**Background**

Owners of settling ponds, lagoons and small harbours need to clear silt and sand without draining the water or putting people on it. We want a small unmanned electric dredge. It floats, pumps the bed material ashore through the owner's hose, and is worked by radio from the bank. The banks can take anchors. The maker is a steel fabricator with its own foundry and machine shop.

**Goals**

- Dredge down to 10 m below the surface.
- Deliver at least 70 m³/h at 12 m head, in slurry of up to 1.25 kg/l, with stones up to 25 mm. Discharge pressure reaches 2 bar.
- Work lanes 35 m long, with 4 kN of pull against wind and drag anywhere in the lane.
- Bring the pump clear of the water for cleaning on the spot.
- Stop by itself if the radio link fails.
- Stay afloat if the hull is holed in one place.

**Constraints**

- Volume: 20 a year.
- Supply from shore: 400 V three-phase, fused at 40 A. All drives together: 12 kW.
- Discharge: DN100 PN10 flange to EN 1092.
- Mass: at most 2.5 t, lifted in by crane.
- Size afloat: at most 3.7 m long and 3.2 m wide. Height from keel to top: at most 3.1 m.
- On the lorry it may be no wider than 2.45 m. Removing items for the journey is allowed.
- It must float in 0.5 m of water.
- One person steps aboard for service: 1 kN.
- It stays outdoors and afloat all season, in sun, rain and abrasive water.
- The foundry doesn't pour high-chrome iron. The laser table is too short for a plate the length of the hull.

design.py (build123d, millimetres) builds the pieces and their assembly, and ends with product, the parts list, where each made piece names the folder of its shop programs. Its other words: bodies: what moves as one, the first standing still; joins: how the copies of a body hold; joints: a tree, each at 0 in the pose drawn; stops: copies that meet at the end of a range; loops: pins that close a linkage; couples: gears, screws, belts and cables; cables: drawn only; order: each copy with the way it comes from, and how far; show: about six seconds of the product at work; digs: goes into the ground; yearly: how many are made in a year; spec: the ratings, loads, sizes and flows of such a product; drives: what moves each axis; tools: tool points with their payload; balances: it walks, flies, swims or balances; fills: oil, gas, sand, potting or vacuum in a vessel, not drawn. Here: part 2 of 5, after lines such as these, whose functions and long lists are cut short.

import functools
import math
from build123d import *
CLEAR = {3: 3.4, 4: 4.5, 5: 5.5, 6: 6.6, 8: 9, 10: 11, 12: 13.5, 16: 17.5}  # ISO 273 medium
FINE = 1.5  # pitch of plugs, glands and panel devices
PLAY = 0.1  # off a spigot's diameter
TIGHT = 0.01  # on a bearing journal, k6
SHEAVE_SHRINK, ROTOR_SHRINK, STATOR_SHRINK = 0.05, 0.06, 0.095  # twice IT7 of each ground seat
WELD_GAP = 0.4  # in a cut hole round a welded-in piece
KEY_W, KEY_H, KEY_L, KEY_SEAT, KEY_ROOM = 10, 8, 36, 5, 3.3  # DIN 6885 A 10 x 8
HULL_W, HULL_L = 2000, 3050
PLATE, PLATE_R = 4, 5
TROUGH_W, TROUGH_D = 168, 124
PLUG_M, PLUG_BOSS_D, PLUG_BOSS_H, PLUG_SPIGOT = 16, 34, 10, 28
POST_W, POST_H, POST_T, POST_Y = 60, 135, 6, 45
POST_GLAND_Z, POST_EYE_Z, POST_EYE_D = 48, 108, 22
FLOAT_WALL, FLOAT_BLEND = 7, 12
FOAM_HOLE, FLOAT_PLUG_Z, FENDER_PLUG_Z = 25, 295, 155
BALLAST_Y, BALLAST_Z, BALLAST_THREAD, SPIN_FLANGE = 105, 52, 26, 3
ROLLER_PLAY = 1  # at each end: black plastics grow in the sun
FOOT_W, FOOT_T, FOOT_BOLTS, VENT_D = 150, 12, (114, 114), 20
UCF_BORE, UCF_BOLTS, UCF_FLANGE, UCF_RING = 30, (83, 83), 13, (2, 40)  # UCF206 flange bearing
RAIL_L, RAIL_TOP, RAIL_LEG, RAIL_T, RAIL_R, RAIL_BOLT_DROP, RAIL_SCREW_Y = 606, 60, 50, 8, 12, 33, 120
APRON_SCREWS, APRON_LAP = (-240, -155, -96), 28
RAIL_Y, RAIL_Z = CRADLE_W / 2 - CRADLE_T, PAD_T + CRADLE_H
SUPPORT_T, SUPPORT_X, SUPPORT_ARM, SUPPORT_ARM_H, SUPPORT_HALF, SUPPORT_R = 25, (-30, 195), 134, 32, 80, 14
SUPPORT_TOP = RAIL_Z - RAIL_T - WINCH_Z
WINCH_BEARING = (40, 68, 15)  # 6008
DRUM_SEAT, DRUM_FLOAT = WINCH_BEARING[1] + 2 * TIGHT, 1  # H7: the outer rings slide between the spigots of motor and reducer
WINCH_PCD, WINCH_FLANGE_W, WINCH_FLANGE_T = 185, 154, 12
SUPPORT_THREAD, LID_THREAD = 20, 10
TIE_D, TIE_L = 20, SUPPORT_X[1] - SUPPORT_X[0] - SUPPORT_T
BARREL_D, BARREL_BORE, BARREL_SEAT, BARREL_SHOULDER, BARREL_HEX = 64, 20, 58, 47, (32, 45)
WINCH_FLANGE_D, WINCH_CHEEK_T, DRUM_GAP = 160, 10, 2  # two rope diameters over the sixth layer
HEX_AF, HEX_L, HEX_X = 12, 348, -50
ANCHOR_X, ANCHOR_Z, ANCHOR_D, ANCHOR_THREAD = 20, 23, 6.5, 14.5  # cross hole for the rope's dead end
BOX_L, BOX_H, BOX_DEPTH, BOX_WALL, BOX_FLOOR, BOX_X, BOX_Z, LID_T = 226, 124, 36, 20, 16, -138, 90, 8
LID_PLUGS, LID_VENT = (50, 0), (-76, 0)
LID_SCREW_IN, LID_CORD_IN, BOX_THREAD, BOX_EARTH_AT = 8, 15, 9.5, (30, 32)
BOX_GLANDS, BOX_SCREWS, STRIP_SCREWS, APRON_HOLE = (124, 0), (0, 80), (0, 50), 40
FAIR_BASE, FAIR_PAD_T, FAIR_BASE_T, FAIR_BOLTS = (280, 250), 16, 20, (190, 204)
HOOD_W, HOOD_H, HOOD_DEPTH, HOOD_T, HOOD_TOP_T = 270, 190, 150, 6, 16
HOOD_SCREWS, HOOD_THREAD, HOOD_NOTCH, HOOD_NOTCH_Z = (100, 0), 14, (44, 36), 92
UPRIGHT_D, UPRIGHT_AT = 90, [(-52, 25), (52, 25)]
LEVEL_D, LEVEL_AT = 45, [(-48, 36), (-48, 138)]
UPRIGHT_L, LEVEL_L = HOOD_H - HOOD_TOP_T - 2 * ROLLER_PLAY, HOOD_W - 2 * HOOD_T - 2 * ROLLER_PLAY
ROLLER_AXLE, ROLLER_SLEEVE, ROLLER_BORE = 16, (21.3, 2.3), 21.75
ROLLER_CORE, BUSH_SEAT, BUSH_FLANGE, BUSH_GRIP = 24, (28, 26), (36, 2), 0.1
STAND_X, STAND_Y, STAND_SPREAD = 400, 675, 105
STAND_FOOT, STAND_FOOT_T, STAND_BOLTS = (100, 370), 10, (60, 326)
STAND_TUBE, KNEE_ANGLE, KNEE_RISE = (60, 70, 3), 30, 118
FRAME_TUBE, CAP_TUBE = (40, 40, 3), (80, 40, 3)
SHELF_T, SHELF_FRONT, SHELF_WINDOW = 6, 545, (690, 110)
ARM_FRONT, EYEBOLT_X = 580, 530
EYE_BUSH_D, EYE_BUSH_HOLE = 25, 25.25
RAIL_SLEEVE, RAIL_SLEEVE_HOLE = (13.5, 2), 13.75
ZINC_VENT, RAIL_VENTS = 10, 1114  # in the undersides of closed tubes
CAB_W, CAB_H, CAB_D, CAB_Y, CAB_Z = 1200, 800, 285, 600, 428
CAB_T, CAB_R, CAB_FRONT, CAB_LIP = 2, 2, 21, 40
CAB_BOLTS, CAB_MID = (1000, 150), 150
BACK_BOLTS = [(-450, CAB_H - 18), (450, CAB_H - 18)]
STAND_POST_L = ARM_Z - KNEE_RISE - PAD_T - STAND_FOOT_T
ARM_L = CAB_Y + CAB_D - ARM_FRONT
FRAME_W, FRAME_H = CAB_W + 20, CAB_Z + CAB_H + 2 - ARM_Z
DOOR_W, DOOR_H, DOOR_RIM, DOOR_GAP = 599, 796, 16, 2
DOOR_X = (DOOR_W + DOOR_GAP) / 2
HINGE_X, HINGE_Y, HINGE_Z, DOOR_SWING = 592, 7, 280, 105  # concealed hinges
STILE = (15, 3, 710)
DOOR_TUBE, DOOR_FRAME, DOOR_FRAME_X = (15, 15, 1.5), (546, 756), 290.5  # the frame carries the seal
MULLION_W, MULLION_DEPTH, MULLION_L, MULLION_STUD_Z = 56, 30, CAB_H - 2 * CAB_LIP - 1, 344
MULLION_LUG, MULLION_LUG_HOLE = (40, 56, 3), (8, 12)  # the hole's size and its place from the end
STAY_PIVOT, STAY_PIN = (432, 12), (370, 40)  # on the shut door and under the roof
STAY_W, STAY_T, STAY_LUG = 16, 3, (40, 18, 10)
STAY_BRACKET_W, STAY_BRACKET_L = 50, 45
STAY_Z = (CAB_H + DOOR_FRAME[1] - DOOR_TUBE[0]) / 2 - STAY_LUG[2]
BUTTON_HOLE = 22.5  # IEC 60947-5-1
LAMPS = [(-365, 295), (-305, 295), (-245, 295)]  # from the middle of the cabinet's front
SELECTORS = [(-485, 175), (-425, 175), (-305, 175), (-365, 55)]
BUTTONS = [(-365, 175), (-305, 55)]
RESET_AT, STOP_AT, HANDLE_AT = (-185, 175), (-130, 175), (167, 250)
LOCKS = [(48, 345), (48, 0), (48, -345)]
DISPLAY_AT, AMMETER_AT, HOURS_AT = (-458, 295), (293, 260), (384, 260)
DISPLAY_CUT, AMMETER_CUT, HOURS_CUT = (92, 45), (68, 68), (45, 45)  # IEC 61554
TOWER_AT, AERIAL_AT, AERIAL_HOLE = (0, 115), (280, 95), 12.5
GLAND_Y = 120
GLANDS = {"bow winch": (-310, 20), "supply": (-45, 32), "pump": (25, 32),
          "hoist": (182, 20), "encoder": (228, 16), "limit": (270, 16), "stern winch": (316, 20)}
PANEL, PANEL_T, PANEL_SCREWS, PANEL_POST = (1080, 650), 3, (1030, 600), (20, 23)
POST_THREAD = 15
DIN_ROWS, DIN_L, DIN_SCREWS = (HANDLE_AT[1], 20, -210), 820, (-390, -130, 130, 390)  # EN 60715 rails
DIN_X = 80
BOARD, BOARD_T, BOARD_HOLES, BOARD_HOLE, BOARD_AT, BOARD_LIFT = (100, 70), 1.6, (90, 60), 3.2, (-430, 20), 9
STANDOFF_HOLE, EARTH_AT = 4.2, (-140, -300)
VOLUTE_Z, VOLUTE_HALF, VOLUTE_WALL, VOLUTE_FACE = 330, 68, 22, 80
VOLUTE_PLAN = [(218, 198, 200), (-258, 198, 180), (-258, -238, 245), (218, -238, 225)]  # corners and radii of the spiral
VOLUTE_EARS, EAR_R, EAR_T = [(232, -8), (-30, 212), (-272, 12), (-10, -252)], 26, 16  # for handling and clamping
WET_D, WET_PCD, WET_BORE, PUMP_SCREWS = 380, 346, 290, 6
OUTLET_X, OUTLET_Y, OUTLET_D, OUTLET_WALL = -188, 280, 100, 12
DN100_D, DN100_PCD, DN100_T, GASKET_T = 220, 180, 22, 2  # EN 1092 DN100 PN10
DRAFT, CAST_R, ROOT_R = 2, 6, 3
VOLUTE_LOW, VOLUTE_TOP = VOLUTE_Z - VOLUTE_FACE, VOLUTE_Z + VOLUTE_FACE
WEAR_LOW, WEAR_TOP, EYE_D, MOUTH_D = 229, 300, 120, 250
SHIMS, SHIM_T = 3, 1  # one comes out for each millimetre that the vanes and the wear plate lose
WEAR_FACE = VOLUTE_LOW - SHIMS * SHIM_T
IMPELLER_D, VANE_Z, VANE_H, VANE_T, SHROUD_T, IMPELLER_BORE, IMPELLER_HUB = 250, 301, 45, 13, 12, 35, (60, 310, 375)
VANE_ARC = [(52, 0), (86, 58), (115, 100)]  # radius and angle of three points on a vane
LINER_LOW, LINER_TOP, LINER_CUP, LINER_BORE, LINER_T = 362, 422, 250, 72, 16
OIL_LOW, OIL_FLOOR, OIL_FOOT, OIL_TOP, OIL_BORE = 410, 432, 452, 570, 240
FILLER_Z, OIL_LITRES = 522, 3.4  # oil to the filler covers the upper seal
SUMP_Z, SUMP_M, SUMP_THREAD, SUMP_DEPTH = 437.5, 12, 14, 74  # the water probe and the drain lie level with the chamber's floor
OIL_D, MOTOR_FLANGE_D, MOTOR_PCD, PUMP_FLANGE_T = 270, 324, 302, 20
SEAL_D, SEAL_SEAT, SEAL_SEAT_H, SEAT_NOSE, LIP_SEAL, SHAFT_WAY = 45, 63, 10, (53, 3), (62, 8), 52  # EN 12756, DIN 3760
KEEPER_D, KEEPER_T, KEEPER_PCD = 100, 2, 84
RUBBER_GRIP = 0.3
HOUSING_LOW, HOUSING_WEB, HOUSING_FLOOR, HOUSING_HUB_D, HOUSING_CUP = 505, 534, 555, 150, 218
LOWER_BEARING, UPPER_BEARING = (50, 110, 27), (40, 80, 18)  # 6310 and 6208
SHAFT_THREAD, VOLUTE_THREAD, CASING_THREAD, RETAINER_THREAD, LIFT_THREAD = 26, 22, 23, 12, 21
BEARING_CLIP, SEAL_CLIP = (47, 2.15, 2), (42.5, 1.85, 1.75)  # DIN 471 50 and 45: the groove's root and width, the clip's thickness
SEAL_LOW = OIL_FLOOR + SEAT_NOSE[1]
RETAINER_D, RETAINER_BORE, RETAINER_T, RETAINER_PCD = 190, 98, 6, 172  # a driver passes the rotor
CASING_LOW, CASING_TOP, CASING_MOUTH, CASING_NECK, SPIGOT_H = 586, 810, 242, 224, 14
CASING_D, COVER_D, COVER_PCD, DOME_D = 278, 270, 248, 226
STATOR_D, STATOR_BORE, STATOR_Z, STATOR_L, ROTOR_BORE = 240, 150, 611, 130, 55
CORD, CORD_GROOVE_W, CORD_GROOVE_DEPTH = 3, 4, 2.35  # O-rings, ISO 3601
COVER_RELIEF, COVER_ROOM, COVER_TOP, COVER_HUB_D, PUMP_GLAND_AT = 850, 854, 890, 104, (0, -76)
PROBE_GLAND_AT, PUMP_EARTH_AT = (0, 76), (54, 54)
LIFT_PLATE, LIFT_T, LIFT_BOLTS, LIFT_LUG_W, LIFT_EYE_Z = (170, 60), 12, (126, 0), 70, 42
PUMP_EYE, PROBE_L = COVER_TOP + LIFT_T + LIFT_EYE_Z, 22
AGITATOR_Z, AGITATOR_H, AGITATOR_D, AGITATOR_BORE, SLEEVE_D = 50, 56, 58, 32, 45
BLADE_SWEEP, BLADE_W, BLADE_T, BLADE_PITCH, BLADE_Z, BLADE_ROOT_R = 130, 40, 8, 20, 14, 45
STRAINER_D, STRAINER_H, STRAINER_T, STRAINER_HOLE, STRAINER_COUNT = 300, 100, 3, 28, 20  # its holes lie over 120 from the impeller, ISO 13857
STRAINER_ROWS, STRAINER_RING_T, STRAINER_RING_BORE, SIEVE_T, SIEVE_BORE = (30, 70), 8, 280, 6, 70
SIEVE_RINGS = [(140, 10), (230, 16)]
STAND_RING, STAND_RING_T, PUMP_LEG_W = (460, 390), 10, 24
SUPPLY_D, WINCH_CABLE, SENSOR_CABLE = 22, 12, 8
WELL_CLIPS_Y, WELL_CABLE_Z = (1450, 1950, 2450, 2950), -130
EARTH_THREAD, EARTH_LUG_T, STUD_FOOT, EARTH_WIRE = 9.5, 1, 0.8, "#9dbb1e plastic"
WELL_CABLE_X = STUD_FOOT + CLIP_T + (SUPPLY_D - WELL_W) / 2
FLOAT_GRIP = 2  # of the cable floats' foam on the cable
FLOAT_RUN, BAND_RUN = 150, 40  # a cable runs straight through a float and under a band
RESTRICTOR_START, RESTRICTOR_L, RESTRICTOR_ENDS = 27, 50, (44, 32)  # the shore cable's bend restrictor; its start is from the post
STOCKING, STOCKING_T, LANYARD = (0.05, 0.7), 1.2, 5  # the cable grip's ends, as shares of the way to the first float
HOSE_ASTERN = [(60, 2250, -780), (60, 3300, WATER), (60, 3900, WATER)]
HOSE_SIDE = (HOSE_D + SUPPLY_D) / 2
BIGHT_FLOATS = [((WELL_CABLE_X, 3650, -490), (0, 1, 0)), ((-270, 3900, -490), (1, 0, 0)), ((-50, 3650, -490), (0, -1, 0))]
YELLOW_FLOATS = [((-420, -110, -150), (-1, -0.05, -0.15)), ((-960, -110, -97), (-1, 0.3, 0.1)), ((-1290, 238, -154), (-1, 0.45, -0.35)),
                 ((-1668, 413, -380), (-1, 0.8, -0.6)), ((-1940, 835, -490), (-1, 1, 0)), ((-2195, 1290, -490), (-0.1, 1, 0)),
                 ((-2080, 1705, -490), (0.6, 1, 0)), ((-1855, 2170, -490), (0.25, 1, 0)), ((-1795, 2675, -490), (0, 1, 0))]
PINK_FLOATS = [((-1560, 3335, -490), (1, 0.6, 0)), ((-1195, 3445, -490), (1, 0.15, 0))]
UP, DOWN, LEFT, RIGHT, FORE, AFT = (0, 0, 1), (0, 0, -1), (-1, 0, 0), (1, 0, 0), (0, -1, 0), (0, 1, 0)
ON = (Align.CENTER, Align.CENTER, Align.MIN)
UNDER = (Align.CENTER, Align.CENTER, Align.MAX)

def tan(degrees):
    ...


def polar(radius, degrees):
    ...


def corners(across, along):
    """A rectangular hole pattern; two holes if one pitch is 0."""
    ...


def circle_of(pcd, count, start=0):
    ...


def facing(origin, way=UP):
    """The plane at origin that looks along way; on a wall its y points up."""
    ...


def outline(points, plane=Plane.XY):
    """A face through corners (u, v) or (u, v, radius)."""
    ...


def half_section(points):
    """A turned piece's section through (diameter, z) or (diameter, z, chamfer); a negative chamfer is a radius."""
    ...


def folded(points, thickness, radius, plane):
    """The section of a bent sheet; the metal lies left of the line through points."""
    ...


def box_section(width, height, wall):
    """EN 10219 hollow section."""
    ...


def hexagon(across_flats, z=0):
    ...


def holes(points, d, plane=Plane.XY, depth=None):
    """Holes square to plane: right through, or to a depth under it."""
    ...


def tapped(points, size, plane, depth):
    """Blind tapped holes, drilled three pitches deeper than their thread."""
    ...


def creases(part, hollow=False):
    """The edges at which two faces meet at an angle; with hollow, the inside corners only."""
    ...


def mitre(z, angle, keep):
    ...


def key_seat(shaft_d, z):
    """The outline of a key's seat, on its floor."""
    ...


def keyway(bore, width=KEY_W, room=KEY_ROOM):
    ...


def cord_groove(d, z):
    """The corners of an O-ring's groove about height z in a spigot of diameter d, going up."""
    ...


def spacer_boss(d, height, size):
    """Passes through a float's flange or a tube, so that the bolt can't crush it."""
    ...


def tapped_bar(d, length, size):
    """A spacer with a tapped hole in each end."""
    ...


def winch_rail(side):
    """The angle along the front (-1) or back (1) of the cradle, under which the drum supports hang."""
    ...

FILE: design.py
def make_back_rail():
    return winch_rail(1)


def make_front_rail():
    return winch_rail(-1)


def apron_screws():
    return [(x - BOX_X, RAIL_Z - RAIL_BOLT_DROP - BOX_Z) for x in APRON_SCREWS]


def make_winch_apron():
    """Hangs behind the front rail and carries the terminal box."""
    x, low, high = BOX_L / 2, -BOX_H / 2, RAIL_Z - RAIL_LEG + APRON_LAP - BOX_Z
    with BuildPart() as apron:
        extrude(outline([(-x, low, 20), (x, low, -low), (x, high), (-x, high)]), -RAIL_T)
        holes(corners(*BOX_GLANDS), APRON_HOLE)
        holes(corners(*BOX_SCREWS), CLEAR[6])
        holes(apron_screws(), 6)
    return apron.part


def make_drum_support():
    half = [(SUPPORT_HALF, -SUPPORT_HALF, SUPPORT_R), (SUPPORT_ARM, SUPPORT_TOP - SUPPORT_ARM_H, 5), (SUPPORT_ARM, SUPPORT_TOP, 2),
            (SUPPORT_HALF, SUPPORT_TOP, SUPPORT_R), (SUPPORT_HALF, SUPPORT_HALF, SUPPORT_R)]
    flange = circle_of(WINCH_PCD, 4, 45)
    with BuildPart() as support:
        extrude(outline(half + [(-x, y, r) for x, y, r in half[::-1]]), SUPPORT_T)
        holes([(0, 0)], DRUM_SEAT)
        chamfer(support.edges().filter_by(GeomType.CIRCLE).group_by(SortBy.RADIUS)[-1], 0.5)
        holes(flange[:2], CLEAR[8])
        holes(flange[2:], 8)
        tapped(corners(2 * RAIL_SCREW_Y, 0), 8, facing((0, SUPPORT_TOP, SUPPORT_T / 2), AFT), SUPPORT_THREAD)
    return support.part


def make_tie_bar():
    return tapped_bar(TIE_D, TIE_L, 8)


def make_winch_barrel():
    """Hollow, for the drive shaft; the reducer turns it by its hexagon. z = 0 is the inner face of the motor's support."""
    journal, width = WINCH_BEARING[0] + TIGHT, WINCH_BEARING[2]
    near, far, (flats, end_l) = DRUM_GAP + WINCH_CHEEK_T, TIE_L - DRUM_GAP - WINCH_CHEEK_T, BARREL_HEX
    with BuildPart() as barrel:
        revolve(half_section([(0, -width), (journal, -width, 1), (journal, 0), (BARREL_SHOULDER, 0), (BARREL_SHOULDER, DRUM_GAP),
                              (BARREL_SEAT, DRUM_GAP, 0.5), (BARREL_SEAT, near), (BARREL_D, near), (BARREL_D, far), (BARREL_SEAT, far),
                              (BARREL_SEAT, TIE_L - DRUM_GAP, 0.5), (BARREL_SHOULDER, TIE_L - DRUM_GAP), (BARREL_SHOULDER, TIE_L), (journal, TIE_L),
                              (journal, TIE_L + width, 0.5), (0, TIE_L + width)]))
        extrude(hexagon(flats, TIE_L + width), end_l)
        holes([(0, 0)], BARREL_BORE)
        holes([(ANCHOR_X, ANCHOR_Z)], ANCHOR_D, Plane.XZ)
        tapped([(0, ANCHOR_Z)], 8, Plane.YZ.offset(BARREL_D / 2), ANCHOR_THREAD)
    return barrel.part


def make_winch_flange():
    with BuildPart() as flange:
        Cylinder(WINCH_FLANGE_D / 2, WINCH_CHEEK_T, align=ON)
        holes([(0, 0)], BARREL_SEAT + WELD_GAP)
    return flange.part


def make_drive_shaft():
    with BuildPart() as shaft:
        extrude(hexagon(HEX_AF), HEX_L)
    return shaft.part


def lid_screws():
    """Five round each end of the terminal box and one in each side."""
    centre, radius = (BOX_L - BOX_H) / 2, BOX_H / 2 - LID_SCREW_IN
    half = [(centre + x, y) for x, y in (polar(radius, angle) for angle in range(-90, 91, 45))] + [(0, radius)]
    return half + [(-x, -y) for x, y in half]


def make_terminal_box():
    with BuildPart() as box:
        with BuildSketch():
            SlotOverall(BOX_L, BOX_H)
        extrude(amount=BOX_DEPTH)
        with BuildSketch(Plane.XY.offset(BOX_FLOOR)):
            SlotOverall(BOX_L - 2 * BOX_WALL, BOX_H - 2 * BOX_WALL)
        extrude(amount=BOX_DEPTH, mode=Mode.SUBTRACT)
        with BuildSketch(Plane.XY.offset(BOX_DEPTH)):
            for inset, mode in ((2 * LID_CORD_IN - CORD_GROOVE_W, Mode.ADD), (2 * LID_CORD_IN + CORD_GROOVE_W, Mode.SUBTRACT)):
                SlotOverall(BOX_L - inset, BOX_H - inset, mode=mode)
        extrude(amount=-CORD_GROOVE_DEPTH, mode=Mode.SUBTRACT)
        tapped(lid_screws(), 5, Plane.XY.offset(BOX_DEPTH), LID_THREAD)
        holes(corners(*BOX_GLANDS), 20)
        tapped(corners(*BOX_SCREWS), 6, facing((0, 0, 0), DOWN), BOX_THREAD)
        tapped(corners(*STRIP_SCREWS), 4, Plane.XY.offset(BOX_FLOOR), BOX_THREAD)
        tapped([BOX_EARTH_AT], 6, Plane.XY.offset(BOX_FLOOR), EARTH_THREAD)
    return box.part


def make_terminal_lid():
    with BuildPart() as lid:
        with BuildSketch():
            SlotOverall(BOX_L, BOX_H)
        extrude(amount=LID_T)
        holes(lid_screws(), CLEAR[5])
        holes(corners(*LID_PLUGS), 20)
        holes([LID_VENT], 12)
    return lid.part


def make_fairlead_base():
    with BuildPart() as base:
        Box(*FAIR_BASE, FAIR_BASE_T, align=ON)
        holes(corners(*FAIR_BOLTS), CLEAR[12])
        holes(UPRIGHT_AT, ROLLER_AXLE)
    return base.part


def hood_screws():
    return [(y, HOOD_H - HOOD_TOP_T / 2) for y, _ in corners(*HOOD_SCREWS)]


def make_fairlead_cheek():
    """Notched, so that the rope can lead off to the side."""
    with BuildPart() as cheek:
        with BuildSketch():
            Rectangle(HOOD_DEPTH, HOOD_H, align=(Align.CENTER, Align.MIN))
            with Locations((-HOOD_DEPTH / 2, HOOD_NOTCH_Z)):
                RectangleRounded(2 * HOOD_NOTCH[0], HOOD_NOTCH[1], HOOD_T, mode=Mode.SUBTRACT)
        extrude(amount=HOOD_T / 2, both=True)
        holes(LEVEL_AT, ROLLER_AXLE + ROLLER_PLAY)
        holes(hood_screws(), CLEAR[6])
    return cheek.part


def hood_ends():
    return [facing((side * (HOOD_W / 2 - HOOD_T), 0, -HOOD_TOP_T / 2), (side, 0, 0)) for side in (-1, 1)]


def make_fairlead_top():
    with BuildPart() as top:
        Box(HOOD_W - 2 * HOOD_T, HOOD_DEPTH, HOOD_TOP_T, align=UNDER)
        holes(UPRIGHT_AT, ROLLER_AXLE + ROLLER_PLAY)
        for end in hood_ends():
            tapped(corners(*HOOD_SCREWS), 6, end, HOOD_THREAD)
    return top.part


def rope_roller(d, length):
    """A steel roller with a seat for a bush in each end; length is over the bushes' flanges."""
    (seat, depth), low, high = BUSH_SEAT, BUSH_FLANGE[1], length - BUSH_FLANGE[1]
    with BuildPart() as roller:
        revolve(half_section([(seat, low, 0.5), (d, low, 2), (d, high, 2), (seat, high, 0.5), (seat, high - depth),
                              (ROLLER_CORE, high - depth), (ROLLER_CORE, low + depth), (seat, low + depth)]))
    return roller.part


def make_roller_bush():
    (flange_d, flange_t), d, length = BUSH_FLANGE, BUSH_SEAT[0] + BUSH_GRIP, BUSH_SEAT[1]
    with BuildPart() as bush:
        revolve(half_section([(ROLLER_BORE, 0), (flange_d, 0), (flange_d, flange_t), (d, flange_t), (d, length, 1), (ROLLER_BORE, length, 0.5)]))
    return bush.part


def make_upright_roller():
    return rope_roller(UPRIGHT_D, UPRIGHT_L)


def make_level_roller():
    return rope_roller(LEVEL_D, LEVEL_L)


def roller_sleeve(length):
    """The axle bolt clamps it, and the roller's bushes run on it."""
    d, wall = ROLLER_SLEEVE
    with BuildPart() as sleeve:
        Cylinder(d / 2, length + 2 * ROLLER_PLAY, align=ON)
        holes([(0, 0)], d - 2 * wall)
    return sleeve.part


def make_upright_sleeve():
    return roller_sleeve(UPRIGHT_L)


def make_level_sleeve():
    return roller_sleeve(LEVEL_L)


# ---------------------------------------------------------------- cabinet stand


def make_stand_foot():
    with BuildPart() as foot:
        Box(*STAND_FOOT, STAND_FOOT_T, align=ON)
        fillet(foot.edges().filter_by(Axis.Z), 6)
        holes(corners(*STAND_BOLTS), CLEAR[12])
        holes(corners(0, 2 * STAND_SPREAD), VENT_D)  # drains for the zinc bath
    return foot.part


def mitred_tube(section, length, start=0, end=0):
    with BuildPart() as tube:
        extrude(box_section(*section), 2 * length, both=True)
        mitre(0, start, Keep.TOP)
        mitre(length, end, Keep.BOTTOM)
    return tube.part


def make_stand_post():
    return mitred_tube(STAND_TUBE, STAND_POST_L, 0, -KNEE_ANGLE / 2)


def make_stand_knee():
    return mitred_tube(STAND_TUBE, math.hypot(KNEE_RISE, KNEE_RISE * tan(KNEE_ANGLE)), KNEE_ANGLE / 2, KNEE_ANGLE)


def cap_vents():
    """The cap's underside, and a vent over each knee."""
    return facing((0, -CAP_TUBE[1] / 2, CAB_Y + CAB_D - STAND_Y), FORE), corners(0, 2 * round(STAND_SPREAD - KNEE_RISE * tan(KNEE_ANGLE)))


def make_stand_cap():
    underside, vents = cap_vents()
    with BuildPart() as cap:
        add(mitred_tube(CAP_TUBE, ARM_L))
        holes(vents, VENT_D, underside, CAP_TUBE[2])
    return cap.part


def make_shelf_arm():
    return mitred_tube(FRAME_TUBE, ARM_L)


def make_frame_upright():
    return mitred_tube(FRAME_TUBE, FRAME_H - FRAME_TUBE[0], 45, -45)


def rail_vents(way):
    return facing((way[0] * FRAME_TUBE[0] / 2, 0, (FRAME_W - FRAME_TUBE[0]) / 2), way), corners(0, RAIL_VENTS)


def frame_rail(way):
    """A rail of the back frame, whose underside looks that way."""
    underside, vents = rail_vents(way)
    with BuildPart() as rail:
        add(mitred_tube(FRAME_TUBE, FRAME_W - FRAME_TUBE[0], 45, -45))
        holes(vents, ZINC_VENT, underside, FRAME_TUBE[2])
    return rail.part


def make_bottom_rail():
    return frame_rail(LEFT)


def make_top_rail():
    middle = (FRAME_W - FRAME_TUBE[0]) / 2
    with BuildPart() as rail:
        add(frame_rail(RIGHT))
        holes(corners(0, 2 * EYEBOLT_X), EYE_BUSH_HOLE, facing((0, 0, middle), RIGHT))
        holes([(0, x) for x, _ in BACK_BOLTS], RAIL_SLEEVE_HOLE, facing((0, 0, middle), FORE))
    return rail.part


def make_rail_sleeve():
    """Keeps the cabinet's back screws from crushing the top rail."""
    d, wall = RAIL_SLEEVE
    with BuildPart() as sleeve:
        Cylinder(d / 2, FRAME_TUBE[1], align=ON)
        holes([(0, 0)], d - 2 * wall)
    return sleeve.part


def make_eye_bush():
    return spacer_boss(EYE_BUSH_D, FRAME_TUBE[0], 12)


def make_shelf():
    x, front = FRAME_W / 2, SHELF_FRONT - CAB_Y
    with BuildPart() as shelf:
        extrude(outline([(-x, front, 15), (x, front, 15), (x, CAB_D), (-x, CAB_D)]), -SHELF_T)
        with BuildSketch(), Locations((0, GLAND_Y)):
            RectangleRounded(*SHELF_WINDOW, 15)
        extrude(amount=-SHELF_T, mode=Mode.SUBTRACT)
        holes(corners(*CAB_BOLTS), CLEAR[8], facing((0, CAB_MID, 0)))
    return shelf.part


# ---------------------------------------------------------------- cabinet


def make_cabinet_body():
    """Back and sides, with the lips that the doors shut on."""
    x = CAB_W / 2
    plan = [(x - CAB_LIP, CAB_FRONT), (x, CAB_FRONT), (x, CAB_D), (-x, CAB_D), (-x, CAB_FRONT), (CAB_LIP - x, CAB_FRONT)]
    with BuildPart() as body:
        extrude(folded(plan, CAB_T, CAB_R, Plane.XY.offset(CAB_T)), CAB_H - 2 * CAB_T)
        holes(BACK_BOLTS, CLEAR[8], Plane.XZ)
    return body.part


def cabinet_end(way):
    """Floor (1) or roof (-1): its outer face on z = 0, its lip turned that way."""
    x = CAB_W / 2
    lip = [(CAB_FRONT, way * CAB_LIP), (CAB_FRONT, 0), (CAB_MID, 0)][::way]
    with BuildPart() as end:
        extrude(outline([(u, v, CAB_R + CAB_T) for u, v in ((-x, CAB_FRONT), (x, CAB_FRONT), (x, CAB_D), (-x, CAB_D))]), way * CAB_T)
        with Locations((0, CAB_FRONT)):
            Box(CAB_W - 2 * CAB_LIP + 2 * CAB_T, 2 * (CAB_R + 2 * CAB_T), 2 * CAB_T, mode=Mode.SUBTRACT)
        extrude(folded(lip, CAB_T, CAB_R, Plane.YZ), x - CAB_LIP - WELD_GAP, both=True)
    return end.part


def make_cabinet_floor():
    with BuildPart() as floor:
        add(cabinet_end(1))
        holes(corners(*CAB_BOLTS), CLEAR[8], facing((0, CAB_MID, 0)))
        for x, size in GLANDS.values():
            holes([(x, GLAND_Y)], size + 0.5)
    return floor.part


def make_cabinet_roof():
    with BuildPart() as roof:
        add(cabinet_end(-1))
        holes([TOWER_AT], BUTTON_HOLE)
        holes([AERIAL_AT], AERIAL_HOLE)
    return roof.part


def door_tray():
    x, y, corner = DOOR_W / 2, DOOR_H / 2, CAB_R + 1.5 * CAB_T
    with BuildPart() as tray:
        for half, other, plane in ((x, y, Plane.XZ), (y, x, Plane.YZ)):
            extrude(folded([(half, -DOOR_RIM), (half, 0), (-half, 0), (-half, -DOOR_RIM)], CAB_T, CAB_R, plane), other - corner, both=True)
    return tray.part


def make_left_door():
    front = facing((DOOR_X, 0, 0))
    with BuildPart() as door:
        add(door_tray())
        holes([*LAMPS, *SELECTORS, *BUTTONS, RESET_AT, STOP_AT], BUTTON_HOLE, front)
        with Locations(front), Locations(DISPLAY_AT):
            Box(*DISPLAY_CUT, CAB_T, align=UNDER, mode=Mode.SUBTRACT)
    return door.part


def make_right_door():
    front = facing((-DOOR_X, 0, 0))
    with BuildPart() as door:
        add(door_tray())
        holes([*LOCKS, HANDLE_AT], BUTTON_HOLE, front)
        for at, cut in ((AMMETER_AT, AMMETER_CUT), (HOURS_AT, HOURS_CUT)):
            with Locations(front), Locations(at):
                Box(*cut, CAB_T, align=UNDER, mode=Mode.SUBTRACT)
    return door.part


def make_door_stile():
    """On the left door's rim; the right door's rim bears on it and holds it shut."""
    with BuildPart() as stile:
        Box(*STILE)
    return stile.part


def make_door_rail():
    return mitred_tube(DOOR_TUBE, DOOR_FRAME[0], 45, -45)


def make_door_upright():
    return mitred_tube(DOOR_TUBE, DOOR_FRAME[1], 45, -45)


def make_mullion():
    """Flush with the lips, so that each door seals all round; it comes out to pass the mounting plate."""
    x = MULLION_W / 2
    with BuildPart() as mullion:
        extrude(folded([(-x, MULLION_DEPTH), (-x, 0), (x, 0)], CAB_T, CAB_R, Plane.XY), MULLION_L / 2, both=True)
    return mullion.part


def make_mullion_lug():
    d, from_end = MULLION_LUG_HOLE
    with BuildPart() as lug:
        with Locations((0, MULLION_LUG[1] / 2 - from_end)):
            Box(*MULLION_LUG, align=ON)
        fillet(lug.edges().filter_by(Axis.Z), 4)
        holes([(0, 0)], d)
    return lug.part


def stay_reach(swing):
    """From the right stay's pivot on the door to its pin, with the door that far open."""
    hinge = Vector(HINGE_X, HINGE_Y)
    return Vector(STAY_PIN) - hinge - (Vector(STAY_PIVOT) - hinge).rotate(Axis.Z, swing)


def make_door_stay():
    """Slides between sprung nylon washers, which hold the door as the hull rolls; the slot's end stops it."""
    near, far = round(stay_reach(0).length) - 5, stay_reach(DOOR_SWING).length - (CLEAR[6] - 6) / 2
    with BuildPart() as stay:
        with BuildSketch():
            SlotCenterPoint((far / 2 + 2, 0), (0, 0), STAY_W)
            SlotCenterPoint(((near + far) / 2, 0), (far, 0), CLEAR[6], mode=Mode.SUBTRACT)
        extrude(amount=STAY_T)
        holes([(0, 0)], CLEAR[6])
    return stay.part


def make_stay_lug():
    with BuildPart() as lug:
        with Locations((0, CAB_T + STAY_LUG[1] / 2 - STAY_PIVOT[1])):
            Box(*STAY_LUG, align=ON)
        holes([(0, 0)], 6)
    return lug.part


def make_stay_bracket():
    """Reaches from the roof's lip to the roof."""
    lip = CAB_FRONT + CAB_T - STAY_PIN[1]
    side = [(lip, 0), (lip + STAY_BRACKET_L, 0), (lip + STAY_BRACKET_L, CAB_H - CAB_T - STAY_Z)]
    with BuildPart() as bracket:
        extrude(folded(side, STAY_T, STAY_T, Plane.YZ), STAY_BRACKET_W / 2, both=True)
        holes([(0, 0)], CLEAR[6])
    return bracket.part


def make_panel_post():
    d, height = PANEL_POST
    with BuildPart() as post:
        Cylinder(d / 2, height, align=ON)
        chamfer(post.edges().sort_by(Axis.Z)[-1], 1)
        tapped([(0, 0)], 8, Plane.XY.offset(height), POST_THREAD)
    return post.part


def rail_studs():
    return [(DIN_X + x, y) for y in DIN_ROWS for x in DIN_SCREWS]


def make_mounting_plate():
    with BuildPart() as plate:
        Box(*PANEL, PANEL_T, align=UNDER)
        fillet(plate.edges().filter_by(Axis.Z), 6)
        holes(corners(*PANEL_SCREWS), CLEAR[8])
        holes(rail_studs(), 5)
        holes([EARTH_AT], 6)
        holes(corners(*BOARD_HOLES), STANDOFF_HOLE, facing((*BOARD_AT, 0)))
    return plate.part


def make_guard_board():
    """Watches the pump's thermistors and water probe."""
    with BuildPart() as board:
        Box(*BOARD, BOARD_T, align=ON)
        holes(corners(*BOARD_HOLES), BOARD_HOLE)
    return board.part


# ---------------------------------------------------------------- pump


@functools.cache
def volute_scroll(inset=0):
    """The spiral body about its middle plane; with inset, the passage inside it."""
    plan = [(x - math.copysign(inset, x), y - math.copysign(inset, y), r - inset) for x, y, r in VOLUTE_PLAN]
    with BuildPart() as scroll:
        extrude(outline(plan), VOLUTE_HALF - inset, both=True)
        fillet(scroll.edges().filter_by(Axis.Z, reverse=True), VOLUTE_HALF - inset - 1)
    return scroll.part


def volute_body(stock=0):
    """The outside of the volute, with stock on its three joint faces."""
    face, outlet = VOLUTE_FACE + stock, facing((OUTLET_X, OUTLET_Y, 0), AFT)
    neck, lean = OUTLET_D + 2 * OUTLET_WALL, tan(DRAFT)
    with BuildPart() as branch:
        revolve(half_section([(0, -OUTLET_Y), (neck, -OUTLET_Y), (neck, -DN100_T - 4, -6), (DN100_D, -DN100_T), (DN100_D, stock), (0, stock)]))
    with BuildPart() as body:
        add(volute_scroll())
        revolve(half_section([(0, -face), (WET_D - 2 * stock * lean, -face), (WET_D + 2 * VOLUTE_FACE * lean, 0), (WET_D - 2 * stock * lean, face), (0, face)]))
        with Locations(outlet):
            add(branch.part)
        fillet(creases(body.part, hollow=True), ROOT_R)
        with BuildSketch(), Locations(*VOLUTE_EARS):
            Circle(EAR_R)
        extrude(amount=EAR_T / 2, both=True, taper=DRAFT)
    return body.part


def make_volute():
    outlet = facing((OUTLET_X, OUTLET_Y, 0), AFT)
    with BuildPart() as volute:
        add(volute_body())
        add(volute_scroll(VOLUTE_WALL), mode=Mode.SUBTRACT)
        holes([(0, 0)], WET_BORE)
        holes(VOLUTE_EARS, CLEAR[6])
        holes([(0, 0)], OUTLET_D, outlet, OUTLET_Y)
        holes(circle_of(DN100_PCD, 8, 22.5), 16, outlet, DN100_T + 5)
        for joint in (facing(Vector(way) * VOLUTE_FACE, way) for way in (UP, DOWN)):
            with Locations(joint):
                Cone(WET_BORE / 2, WET_BORE / 2 + CORD / 2, CORD / 2, align=UNDER, mode=Mode.SUBTRACT)
            tapped(circle_of(WET_PCD, PUMP_SCREWS), 12, joint, VOLUTE_THREAD)
    return volute.part


def make_wear_plate():
    spigot = WET_BORE - 2 * PLAY
    with BuildPart() as plate:
        revolve(half_section([(MOUTH_D, WEAR_LOW), (WET_D, WEAR_LOW, 1), (WET_D, WEAR_FACE, 1), (spigot, WEAR_FACE),
                              *cord_groove(spigot, VOLUTE_LOW + SPIGOT_H / 2), (spigot, WEAR_TOP, 2), (EYE_D, WEAR_TOP), (EYE_D, WEAR_TOP - LINER_T)]))
        holes(circle_of(WET_PCD, PUMP_SCREWS), CLEAR[12], Plane.XY.offset(WEAR_LOW))
    return plate.part


def make_wear_shim():
    with BuildPart() as shim:
        Cylinder(WET_D / 2, SHIM_T, align=ON)
        holes([(0, 0)], WET_BORE + 2)
        holes(circle_of(WET_PCD, PUMP_SCREWS), CLEAR[12])
    return shim.part


def impeller_vane(stock=0):
    """A backward-curved vane with its draft; stock lengthens it at the tip."""
    with BuildLine() as camber:
        ThreePointArc(*[polar(*point) for point in VANE_ARC])
    with BuildPart() as vane:
        for rise in (-stock, VANE_H):
            with BuildSketch(Plane.XY.offset(VANE_Z + rise)):
                SlotArc(camber.wire(), VANE_T + 2 * rise * tan(DRAFT))
        loft(ruled=True)
    return vane.part


def make_impeller():
    (hub_d, hub_low, hub_top), shroud = IMPELLER_HUB, VANE_Z + VANE_H
    with BuildPart() as impeller:
        revolve(half_section([(IMPELLER_BORE, hub_low), (hub_d - 6, hub_low), (hub_d + 6, shroud, -CAST_R), (IMPELLER_D, shroud), (IMPELLER_D, shroud + SHROUD_T, 1),
                              (hub_d + 6, shroud + SHROUD_T), (hub_d + 6, hub_top, 1), (IMPELLER_BORE, hub_top, 1)]))
        with PolarLocations(0, 3):
            add(impeller_vane())
        fillet(ShapeList(creases(impeller.part, hollow=True)).filter_by_position(Axis.Z, shroud - 1, shroud + 1), ROOT_R)
        extrude(keyway(IMPELLER_BORE), hub_top, mode=Mode.SUBTRACT)
    return impeller.part


def make_back_liner():
    spigot = WET_BORE - 2 * PLAY
    with BuildPart() as liner:
        revolve(half_section([(LINER_BORE, LINER_LOW), (spigot, LINER_LOW, 2), *cord_groove(spigot, VOLUTE_TOP - SPIGOT_H / 2),
                              (spigot, VOLUTE_TOP), (WET_D, VOLUTE_TOP, 1), (WET_D, LINER_TOP, 1),
                              (LINER_CUP, LINER_TOP, 1), (LINER_CUP, LINER_LOW + LINER_T, 2), (LINER_BORE, LINER_LOW + LINER_T)]))
        holes(circle_of(WET_PCD, PUMP_SCREWS), CLEAR[12], Plane.XY.offset(LINER_TOP))
    return liner.part


def oil_waist(stock=0):
    """The as-cast corners between the chamber's two flanges, going up."""
    low, high, rim = OIL_FOOT + 5, OIL_TOP - PUMP_FLANGE_T, MOTOR_FLANGE_D + 2 * stock
    fall = (rim - OIL_D) / 2 * tan(DRAFT)
    return [(rim, low - fall), (OIL_D, low, -CAST_R), (OIL_D, high, -CAST_R), (rim, high + fall)]


def oil_ports():
    """The filler, the drain and the water probe's port."""
    return facing((0, -OIL_D / 2, FILLER_Z), FORE), facing((0, -WET_D / 2, SUMP_Z), FORE), facing((0, WET_D / 2, SUMP_Z), AFT)


def make_oil_chamber():
    spigot, seat, (lip_d, lip_h), (filler, *sump) = LINER_CUP - PLAY, OIL_FLOOR - SEAL_SEAT_H, LIP_SEAL, oil_ports()
    with BuildPart() as chamber:
        revolve(half_section([(lip_d, OIL_LOW, 1), (spigot, OIL_LOW, 1), *cord_groove(spigot, (OIL_LOW + LINER_TOP) / 2), (spigot, LINER_TOP),
                              (WET_D, LINER_TOP, 1), (WET_D, OIL_FOOT), (MOTOR_FLANGE_D, OIL_FOOT), *oil_waist(), (MOTOR_FLANGE_D, OIL_TOP, 1),
                              (OIL_BORE, OIL_TOP, 1.5), (OIL_BORE, OIL_FLOOR, 2), (SEAL_SEAT, OIL_FLOOR, 1), (SEAL_SEAT, seat),
                              (SHAFT_WAY, seat), (SHAFT_WAY, OIL_LOW + lip_h), (lip_d, OIL_LOW + lip_h)]))
        holes(circle_of(WET_PCD, PUMP_SCREWS), CLEAR[12], Plane.XY.offset(OIL_FOOT), OIL_FOOT - LINER_TOP)
        holes(circle_of(MOTOR_PCD, PUMP_SCREWS, 30), 10, Plane.XY.offset(OIL_TOP), PUMP_FLANGE_T)
        tapped(circle_of(KEEPER_PCD, 3), 5, Plane.XY.offset(OIL_FLOOR), RETAINER_THREAD)
        holes([(0, 0)], PLUG_M, filler, OIL_D - OIL_BORE)
        for port in sump:
            holes([(0, 0)], SUMP_M, port, SUMP_THREAD)
            holes([(0, 0)], SUMP_M - FINE, port, SUMP_DEPTH)
    return chamber.part


def make_seat_keeper():
    """Holds the lower seal's seat down against the pumped pressure."""
    with BuildPart() as keeper:
        Cylinder(KEEPER_D / 2, KEEPER_T, align=ON)
        holes([(0, 0)], SEAT_NOSE[0] + 1)
        holes(circle_of(KEEPER_PCD, 3), CLEAR[5])
    return keeper.part


def make_bearing_housing():
    lower, upper, (_, seat_d, width) = OIL_BORE - PLAY, CASING_MOUTH - PLAY, LOWER_BEARING
    seat, rim, seal = HOUSING_FLOOR - width, CASING_LOW + SPIGOT_H, HOUSING_LOW + SEAL_SEAT_H
    with BuildPart() as housing:
        revolve(half_section([(SEAL_SEAT, HOUSING_LOW, 1), (HOUSING_HUB_D, HOUSING_LOW, 2), (HOUSING_HUB_D, HOUSING_WEB, 2), (lower, HOUSING_WEB, 1.5),
                              *cord_groove(lower, OIL_TOP - SPIGOT_H / 2), (lower, OIL_TOP), (MOTOR_FLANGE_D, OIL_TOP, 1),
                              (MOTOR_FLANGE_D, CASING_LOW, 1), (upper, CASING_LOW), *cord_groove(upper, CASING_LOW + SPIGOT_H / 2), (upper, rim, 1.5),
                              (HOUSING_CUP, rim), (HOUSING_CUP, HOUSING_FLOOR, 2), (seat_d, HOUSING_FLOOR, 1), (seat_d, seat),
                              (RETAINER_BORE, seat), (RETAINER_BORE, seat - 5), (SHAFT_WAY, seat - 5), (SHAFT_WAY, seal), (SEAL_SEAT, seal)]))
        holes(circle_of(MOTOR_PCD, PUMP_SCREWS, 30), CLEAR[10], Plane.XY.offset(CASING_LOW))
        tapped(circle_of(RETAINER_PCD, 3), 6, Plane.XY.offset(HOUSING_FLOOR), RETAINER_THREAD)
    return housing.part


def make_bearing_cover():
    with BuildPart() as cover:
        Cylinder(RETAINER_D / 2, RETAINER_T, align=ON)
        holes([(0, 0)], RETAINER_BORE)
        holes(circle_of(RETAINER_PCD, 3), CLEAR[6])
    return cover.part

def make_motor_casing():
    foot, shoulder = CASING_LOW + PUMP_FLANGE_T, STATOR_Z + STATOR_L
    with BuildPart() as casing:
        revolve(half_section([(CASING_MOUTH, CASING_LOW, 1.5), (MOTOR_FLANGE_D, CASING_LOW, 1), (MOTOR_FLANGE_D, foot), (CASING_D + CAST_R, foot),
                              (CASING_D + CAST_R, foot + CAST_R), (CASING_D, foot + 1.5 * CAST_R), (COVER_D, CASING_TOP), (CASING_NECK, CASING_TOP, 1.5),
                              (CASING_NECK, shoulder), (STATOR_D, shoulder), (STATOR_D, STATOR_Z + 2), (CASING_MOUTH, STATOR_Z)]))
        holes(circle_of(MOTOR_PCD, PUMP_SCREWS, 30), CLEAR[10], Plane.XY.offset(foot), PUMP_FLANGE_T)
        tapped(circle_of(COVER_PCD, PUMP_SCREWS), 10, Plane.XY.offset(CASING_TOP), CASING_THREAD)
    return casing.part


def cover_room(stock=0):
    """The as-cast ring inside the motor cover, where the leads are joined."""
    low, outer = CASING_TOP - SPIGOT_H - stock, DOME_D - 26
    flare = 2 * (COVER_ROOM - low) * tan(DRAFT)
    return [(COVER_HUB_D - flare, low), (COVER_HUB_D, COVER_ROOM, -CAST_R), (outer, COVER_ROOM, -CAST_R), (outer + flare, low)]


def make_motor_cover():
    spigot, low, (_, seat_d, width) = CASING_NECK - PLAY, CASING_TOP - SPIGOT_H, UPPER_BEARING
    flange, seat = CASING_TOP + PUMP_FLANGE_T, CASING_TOP + width + 1
    with BuildPart() as cover:
        revolve(half_section([(0, COVER_RELIEF), (seat_d - 12, COVER_RELIEF), (seat_d - 12, seat), (seat_d, seat), (seat_d, low, 1), *cover_room(),
                              (spigot, low, 1.5), *cord_groove(spigot, CASING_TOP - SPIGOT_H / 2), (spigot, CASING_TOP), (COVER_D, CASING_TOP, 1),
                              (COVER_D, flange, 1), (DOME_D, flange, 2), (DOME_D, COVER_TOP, 10), (0, COVER_TOP)]))
        holes(circle_of(COVER_PCD, PUMP_SCREWS), CLEAR[10], Plane.XY.offset(flange))
        tapped(corners(*LIFT_BOLTS), 12, Plane.XY.offset(COVER_TOP), LIFT_THREAD)
        for spot, size in ((PUMP_GLAND_AT, 32), (PROBE_GLAND_AT, 16)):
            holes([spot], size, Plane.XY.offset(COVER_TOP), COVER_TOP - COVER_ROOM + 1)
        tapped([(0, 0)], 6, facing((*PUMP_EARTH_AT, COVER_ROOM), DOWN), EARTH_THREAD)
    return cover.part


def make_lifting_plate():
    with BuildPart() as plate:
        Box(*LIFT_PLATE, LIFT_T, align=ON)
        fillet(plate.edges().filter_by(Axis.Z), 12)
        holes(corners(*LIFT_BOLTS), CLEAR[12])
    return plate.part


def make_lifting_lug():
    x, top = LIFT_LUG_W / 2, LIFT_EYE_Z + 26
    with BuildPart() as lug:
        extrude(outline([(-x, 0), (x, 0), (x, top, x - 2), (-x, top, x - 2)]), LIFT_T / 2, both=True)
        holes([(0, LIFT_EYE_Z)], CLEAR[16])
    return lug.part


def shaft_keys():
    """Diameter and height of the agitator's and the impeller's key."""
    return [(AGITATOR_BORE, AGITATOR_Z + AGITATOR_H / 2), (IMPELLER_BORE, sum(IMPELLER_HUB[1:]) / 2)]


def shaft_grooves():
    """Diameter, root, lower and upper flank of the groove for the seals' and for the bearing's circlip."""
    between, under = (SEAL_LOW + HOUSING_LOW) / 2, HOUSING_FLOOR - LOWER_BEARING[2]
    return [(SEAL_D, SEAL_CLIP[0], between - SEAL_CLIP[1] / 2, between + SEAL_CLIP[1] / 2), (LOWER_BEARING[0], BEARING_CLIP[0], under - BEARING_CLIP[1], under)]


def make_pump_shaft():
    tip, top, step = AGITATOR_Z + 2, CASING_TOP + UPPER_BEARING[2], HOUSING_FLOOR - LOWER_BEARING[2] - 7
    nose, hub, rotor = AGITATOR_BORE - PLAY / 2, IMPELLER_BORE - PLAY / 2, ROTOR_BORE + ROTOR_SHRINK
    lower, upper, collar = LOWER_BEARING[0] + TIGHT, UPPER_BEARING[0] + TIGHT, ROTOR_BORE + 7
    _, hub_low, hub_top = IMPELLER_HUB
    waist, neck = IMPELLER_BORE - 4 * PLAY, AGITATOR_Z + AGITATOR_H + 2
    with BuildPart() as shaft:
        revolve(half_section([(0, tip), (nose, tip, 1), (nose, neck), (waist, neck + 2), (waist, hub_low + 1), (hub, hub_low + 4), (hub, hub_top),
                              (SEAL_D, hub_top, 1), (SEAL_D, step), (lower, step, 1),
                              (lower, HOUSING_FLOOR), (collar, HOUSING_FLOOR), (collar, STATOR_Z), (rotor, STATOR_Z), (rotor, STATOR_Z + STATOR_L, 1),
                              (upper + 8, STATOR_Z + STATOR_L), (upper + 8, CASING_TOP), (upper, CASING_TOP), (upper, top, 1), (0, top)]))
        for _, root, low, high in shaft_grooves():
            revolve(half_section([(root, low), (collar, low), (collar, high), (root, high)]), mode=Mode.SUBTRACT)
        for d, z in shaft_keys():
            extrude(key_seat(d, z), KEY_H, mode=Mode.SUBTRACT)
        tapped([(0, 0)], 12, facing((0, 0, tip), DOWN), SHAFT_THREAD)
    return shaft.part


def make_shaft_sleeve():
    """Passes the end bolt's clamp from the agitator on to the impeller."""
    with BuildPart() as sleeve:
        Cylinder(SLEEVE_D / 2, IMPELLER_HUB[1] - AGITATOR_Z - AGITATOR_H, align=ON)
        chamfer(sleeve.edges().filter_by(GeomType.CIRCLE), 0.5)
        holes([(0, 0)], IMPELLER_BORE)
    return sleeve.part


def make_agitator_hub():
    with BuildPart() as hub:
        revolve(half_section([(AGITATOR_BORE, 0), (AGITATOR_D, 0, 1), (AGITATOR_D, AGITATOR_H, 1), (AGITATOR_BORE, AGITATOR_H, 1)]))
        extrude(keyway(AGITATOR_BORE), AGITATOR_H, mode=Mode.SUBTRACT)
    return hub.part


def make_agitator_blade():
    """Its hollow root sits aslant on the hub, so that it drives water down on to the bed."""
    tip, y = BLADE_SWEEP / 2, BLADE_W / 2
    with BuildPart() as blade:
        extrude(outline([(0, -y), (tip, -y, 12), (tip, y, 12), (0, y)]), BLADE_T / 2, both=True)
        holes([(AGITATOR_D / 2 + PLAY - BLADE_ROOT_R, 0)], 2 * BLADE_ROOT_R)
    return blade.part


def make_end_washer():
    with BuildPart() as washer:
        Cylinder(AGITATOR_D / 2 - 4, SIEVE_T, align=UNDER)
        holes([(0, 0)], CLEAR[12])
    return washer.part


def make_strainer_ring():
    with BuildPart() as ring:
        Cylinder(WET_D / 2, STRAINER_RING_T, align=UNDER)
        holes([(0, 0)], STRAINER_RING_BORE)
        holes(circle_of(WET_PCD, PUMP_SCREWS), CLEAR[12])
    return ring.part


def make_strainer_shell():
    with BuildPart() as shell:
        Cylinder(STRAINER_D / 2, STRAINER_H, align=ON)
        holes([(0, 0)], STRAINER_D - 2 * STRAINER_T)
        with Locations(*[(0, 0, z) for z in STRAINER_ROWS]), PolarLocations(STRAINER_D / 2, STRAINER_COUNT, 180 / STRAINER_COUNT):
            Cylinder(STRAINER_HOLE / 2, 4 * STRAINER_T, rotation=(0, 90, 0), mode=Mode.SUBTRACT)
    return shell.part


def make_strainer_base():
    with BuildPart() as base:
        Cylinder(STRAINER_D / 2 + SIEVE_T, SIEVE_T, align=UNDER)
        holes([(0, 0)], SIEVE_BORE)
        for pcd, count in SIEVE_RINGS:
            holes(circle_of(pcd, count), STRAINER_HOLE)
    return base.part


def make_pump_leg():
    foot, head, top = STAND_RING[0] / 2 - 5, WET_D / 2 - 5, WEAR_LOW - STRAINER_RING_T
    with BuildPart() as leg:
        extrude(outline([(foot - PUMP_LEG_W, STAND_RING_T), (foot, STAND_RING_T), (head, top), (head - PUMP_LEG_W, top)]), STAND_RING_T / 2, both=True)
    return leg.part


def make_stand_ring():
    with BuildPart() as ring:
        Cylinder(STAND_RING[0] / 2, STAND_RING_T, align=ON)
        holes([(0, 0)], STAND_RING[1])
    return ring.part


# ---------------------------------------------------------------- standard parts, to their standards' sizes

HEX_HEAD = {5: (8, 3.5), 6: (10, 4), 8: (13, 5.3), 10: (16, 6.4), 12: (18, 7.5), 16: (24, 10)}  # ISO 4017: across flats, height
WASHER = {6: (6.4, 12, 1.6), 10: (10.5, 20, 2), 12: (13, 24, 2.5), 16: (17, 30, 3)}  # ISO 7089
WAVE_T = 0.5  # DIN 137
NYLON_H = {6: 7, 10: 11.4, 16: 19.6}  # nylon-insert nuts
NUT_H = {5: 4.7, 6: 5.2, 8: 6.8, 10: 8.4, 12: 10.8, 16: 14.8}  # ISO 4032
CAP_HEAD = {3: (5.5, 2.5), 4: (7, 3), 5: (8.5, 4), 6: (10, 5), 8: (13, 6), 10: (16, 8), 12: (18, 10)}  # ISO 4762: head, key


def make_bolt(size, length):
    flats, height = HEX_HEAD[size]
    with BuildPart() as bolt:
        extrude(hexagon(flats), height)
        revolve(half_section([(0, 0), (1.3 * flats, 0), (1.3 * flats, height, 0.16 * flats), (0, height)]), mode=Mode.INTERSECT)
        revolve(half_section([(0, -length), (size, -length, 0.6), (size, 0), (0, 0)]))
    return bolt.part


def make_screw(size, length):
    head, key = CAP_HEAD[size]
    with BuildPart() as screw:
        revolve(half_section([(0, -length), (size, -length, 0.4), (size, 0), (head, 0), (head, size, size / 10), (0, size)]))
        extrude(hexagon(key, size), -0.55 * size, mode=Mode.SUBTRACT)
    return screw.part


def make_nut(size, flats=None, height=None):
    with BuildPart() as nut:
        extrude(hexagon(flats or HEX_HEAD[size][0]), height or NUT_H[size])
        holes([(0, 0)], size)
    return nut.part


def make_lock_nut(size):
    with BuildPart() as nut:
        add(make_nut(size))
        add(make_ring(size, 0.9 * HEX_HEAD[size][0], NYLON_H[size]))
    return nut.part


def make_ring(bore, d, height):
    """A washer, gasket, seal seat or spacer."""
    with BuildPart() as ring:
        revolve(half_section([(bore, 0), (d, 0), (d, height), (bore, height)]))
    return ring.part


def make_o_ring(bore):
    with BuildPart() as ring:
        Torus((bore + CORD) / 2, CORD / 2)
    return ring.part


def make_lid_o_ring():
    with BuildSketch() as groove:
        SlotOverall(BOX_L - 2 * LID_CORD_IN, BOX_H - 2 * LID_CORD_IN)
    path = groove.wire()
    with BuildPart() as ring:
        with BuildSketch(facing(path @ 0, path % 0)):
            Circle(CORD / 2)
        sweep(path=path)
    return ring.part


def make_circlip(sizes):
    root, _, thickness = sizes
    with BuildPart() as clip:  # DIN 471
        add(make_ring(root, root + 10, thickness))
        Box(60, 6, 4, align=(Align.MIN, Align.CENTER, Align.CENTER), mode=Mode.SUBTRACT)
    return clip.part


def make_key():
    with BuildPart() as key:
        extrude(key_seat(2 * KEY_SEAT, 0), KEY_H)
    return key.part


def make_race(sizes, outer):
    """One ring of a deep-groove ball bearing; the inner one carries the balls' track."""
    bore, d, width = sizes
    split_d, track, gap = bore + 0.32 * (d - bore) + PLAY * outer, 0.2 * (d - bore), PLAY / 4 * outer
    seat, low, high = d if outer else bore, width / 3 - gap, 2 * width / 3 + gap
    with BuildPart() as ring:
        revolve(half_section([(seat, 0), (split_d, 0), (split_d, low), (split_d + track, low), (split_d + track, high), (split_d, high), (split_d, width), (seat, width)]))
    return ring.part


def make_flange_bearing():
    with BuildPart() as housing:  # UCF206
        with BuildSketch():
            RectangleRounded(108, 108, 12)
        extrude(amount=UCF_FLANGE)
        revolve(half_section([(0, UCF_FLANGE), (86, UCF_FLANGE), (80, 31, -4), (62, 31), (62, 28), (0, 28)]))
        revolve(half_section([(0, 0), (44.1, 0), (44.1, 14), (52.1, 14), (52.1, 22), (44.1, 22), (44.1, 31), (0, 31)]), mode=Mode.SUBTRACT)
        holes(corners(*UCF_BOLTS), 12)
    return housing.part


def set_screw_tops():
    return [facing((*polar(UCF_BORE / 2 + 8, turn), 35), (*polar(1, turn), 0)) for turn in (30, 150)]


def make_stud(size, length):
    with BuildPart() as stud:
        revolve(half_section([(0, 0), (size, 0), (size, length, size / 10), (0, length)]))
    return stud.part


def make_set_screw(size, length):
    with BuildPart() as screw:
        revolve(half_section([(0, -length), (size, -length, 0.6), (size, 0, 0.4), (0, 0)]))
        extrude(hexagon(size / 2), -3.5, mode=Mode.SUBTRACT)
    return screw.part


def make_bearing_insert():
    low, high = UCF_RING
    with BuildPart() as ring:
        revolve(half_section([(UCF_BORE, low), (44, low), (44, 14.05), (52, 14.05), (52, 21.95), (44, 21.95), (44, high, 1), (UCF_BORE, high)]))
        for top in set_screw_tops():
            holes([(0, 0)], 6, top, 10)
    return ring.part


def make_gland(size, bore):
    flats = 1.2 * size + 1
    with BuildPart() as gland:  # EN 62444
        extrude(hexagon(flats), 5)
        extrude(hexagon(flats, 9), 11)
        revolve(half_section([(0, -14), (size, -14, 0.6), (size, 20), (flats - 1, 20), (flats - 1, 27, -4), (0, 27)]))
        holes([(0, 0)], bore)
    return gland.part


def make_test_plug():
    with BuildPart() as plug:  # DIN 910
        revolve(half_section([(0, -12), (PLUG_M, -12, 0.6), (PLUG_M, 0), (29, 0), (29, 4), (0, 4)]))
        extrude(hexagon(24, 4), 10)
    return plug.part


def make_ballast_plug():
    with BuildPart() as plug:
        revolve(half_section([(0, -BALLAST_THREAD), (PLUG_M, -BALLAST_THREAD, 0.6), (PLUG_M, 0), (40, 0), (40, 4), (32, 4), (32, 16), (0, 16)]))
        extrude(hexagon(41, 16), 18)
    return plug.part


def make_lid_plug(size, head, height, key):
    with BuildPart() as plug:
        revolve(half_section([(0, -LID_T), (size, -LID_T, 0.6), (size, 0), (head, 0), (head, height, -1.5), (0, height)]))
        extrude(hexagon(key, height), 1 - height, mode=Mode.SUBTRACT)
    return plug.part


def make_oil_plug(size):
    with BuildPart() as plug:  # DIN 906
        Cylinder(size / 2, 11, align=UNDER)
        extrude(hexagon(size / 2), -6, mode=Mode.SUBTRACT)
    return plug.part


def make_water_probe():
    tip = -SUMP_DEPTH - 12
    with BuildPart() as probe:
        revolve(half_section([(0, tip), (5, tip), (5, -11), (SUMP_M, -11, 0.6), (SUMP_M, PROBE_L, 1), (0, PROBE_L)]))
        extrude(hexagon(17, 3), 10)
    return probe.part


def make_foam_plug():
    with BuildPart() as plug:
        revolve(half_section([(0, -FLOAT_WALL), (FOAM_HOLE, -FLOAT_WALL, 1), (FOAM_HOLE, 0), (48, 0), (48, SPIN_FLANGE, 1.5), (0, SPIN_FLANGE)]))
    return plug.part


def make_ballast_boss():
    low = SPIN_FLANGE - BALLAST_THREAD
    with BuildPart() as boss:
        revolve(half_section([(PLUG_M, low), (FOAM_HOLE, low, 1), (FOAM_HOLE, 0), (42, 0), (42, SPIN_FLANGE, 1.5), (PLUG_M, SPIN_FLANGE)]))
    return boss.part


def make_eye_bolt():
    with BuildPart() as bolt:  # DIN 580 M12
        revolve(half_section([(0, -20.5), (12, -20.5, 0.6), (12, 0), (30, 0), (26, 9), (0, 9)]))
        with Locations(facing((0, 0, 29), FORE)):
            Torus(21, 5.5)
    return bolt.part


def make_cable_float():
    bore = (SUPPLY_D - FLOAT_GRIP) / 2
    with BuildPart() as body:
        with BuildSketch(Plane.XZ):
            with BuildLine():
                ThreePointArc((38, -72), (51, 0), (38, 72))
                Polyline((38, 72), (bore, 72), (bore, -72), (38, -72))
            section = make_face()
            fillet(section.vertices().group_by(Axis.X)[-1], 22)
            with Locations((51, 0)):  # the mould's seam
                Circle(1.5, mode=Mode.SUBTRACT)
        revolve()
    return body.part


def lay(straights):
    """The stretches of a cable that sweeps from each straight (start, end) to the next."""
    stretches = []
    with BuildLine():
        for (start, end), (after, beyond) in zip(straights, straights[1:]):
            stretches += [Line(start, end), Spline(end, after, tangents=(end - start, beyond - after))]
        stretches.append(Line(*straights[-1]))
    return stretches


def straight(middle, way, length):
    return [Vector(middle) + Vector(way).normalized() * side * length / 2 for side in SIDES]


def shore_way():
    """The supply cable from the post's gland outward; it runs straight through its sleeve and each float."""
    gland = Vector(0, POST_Y, PLATE - TROUGH_D + POST_GLAND_Z)
    return lay([(gland + Vector(AFT) * 16, gland + Vector(FORE) * (RESTRICTOR_START + RESTRICTOR_L)),
                *[straight(spot, way, FLOAT_RUN) for spot, way in YELLOW_FLOATS + PINK_FLOATS]])


def bight_way():
    """The pump's cable from its clips in the well, round the floating bight and back beside the hose."""
    return lay([[Vector(WELL_CABLE_X, y, WELL_CABLE_Z) for y in (WELL_CLIPS_Y[0] - 100, HULL_L)],
                *[straight(spot, way, FLOAT_RUN) for spot, way in BIGHT_FLOATS],
                *[straight((x - HOSE_SIDE, y, z), FORE, BAND_RUN) for x, y, z in HOSE_ASTERN[-2::-1]]])


def make_rubber_cable(stretches):
    way = Wire(stretches)
    with BuildPart() as lead:
        with BuildSketch(facing(way @ 0, way % 0)):
            Circle(SUPPLY_D / 2)
        sweep(path=way)
    return lead.part


def make_cable_grip():
    """A stocking of wire mesh, which takes the tow of the shore cable off its gland."""
    way = shore_way()[1].edge().trim(*STOCKING)
    with BuildPart() as grip:
        with BuildSketch(facing(way @ 0, way % 0)):
            Circle(SUPPLY_D / 2 + STOCKING_T)
            Circle(SUPPLY_D / 2 - RUBBER_GRIP, mode=Mode.SUBTRACT)
        sweep(path=way)
    return grip.part


def make_bend_restrictor():
    bore, (root, tip) = SUPPLY_D - RUBBER_GRIP, RESTRICTOR_ENDS
    with BuildPart() as sleeve:
        revolve(half_section([(bore, 0), (root, 0), (root, RESTRICTOR_L / 2), (tip, RESTRICTOR_L, -2), (bore, RESTRICTOR_L)]))
    return sleeve.part
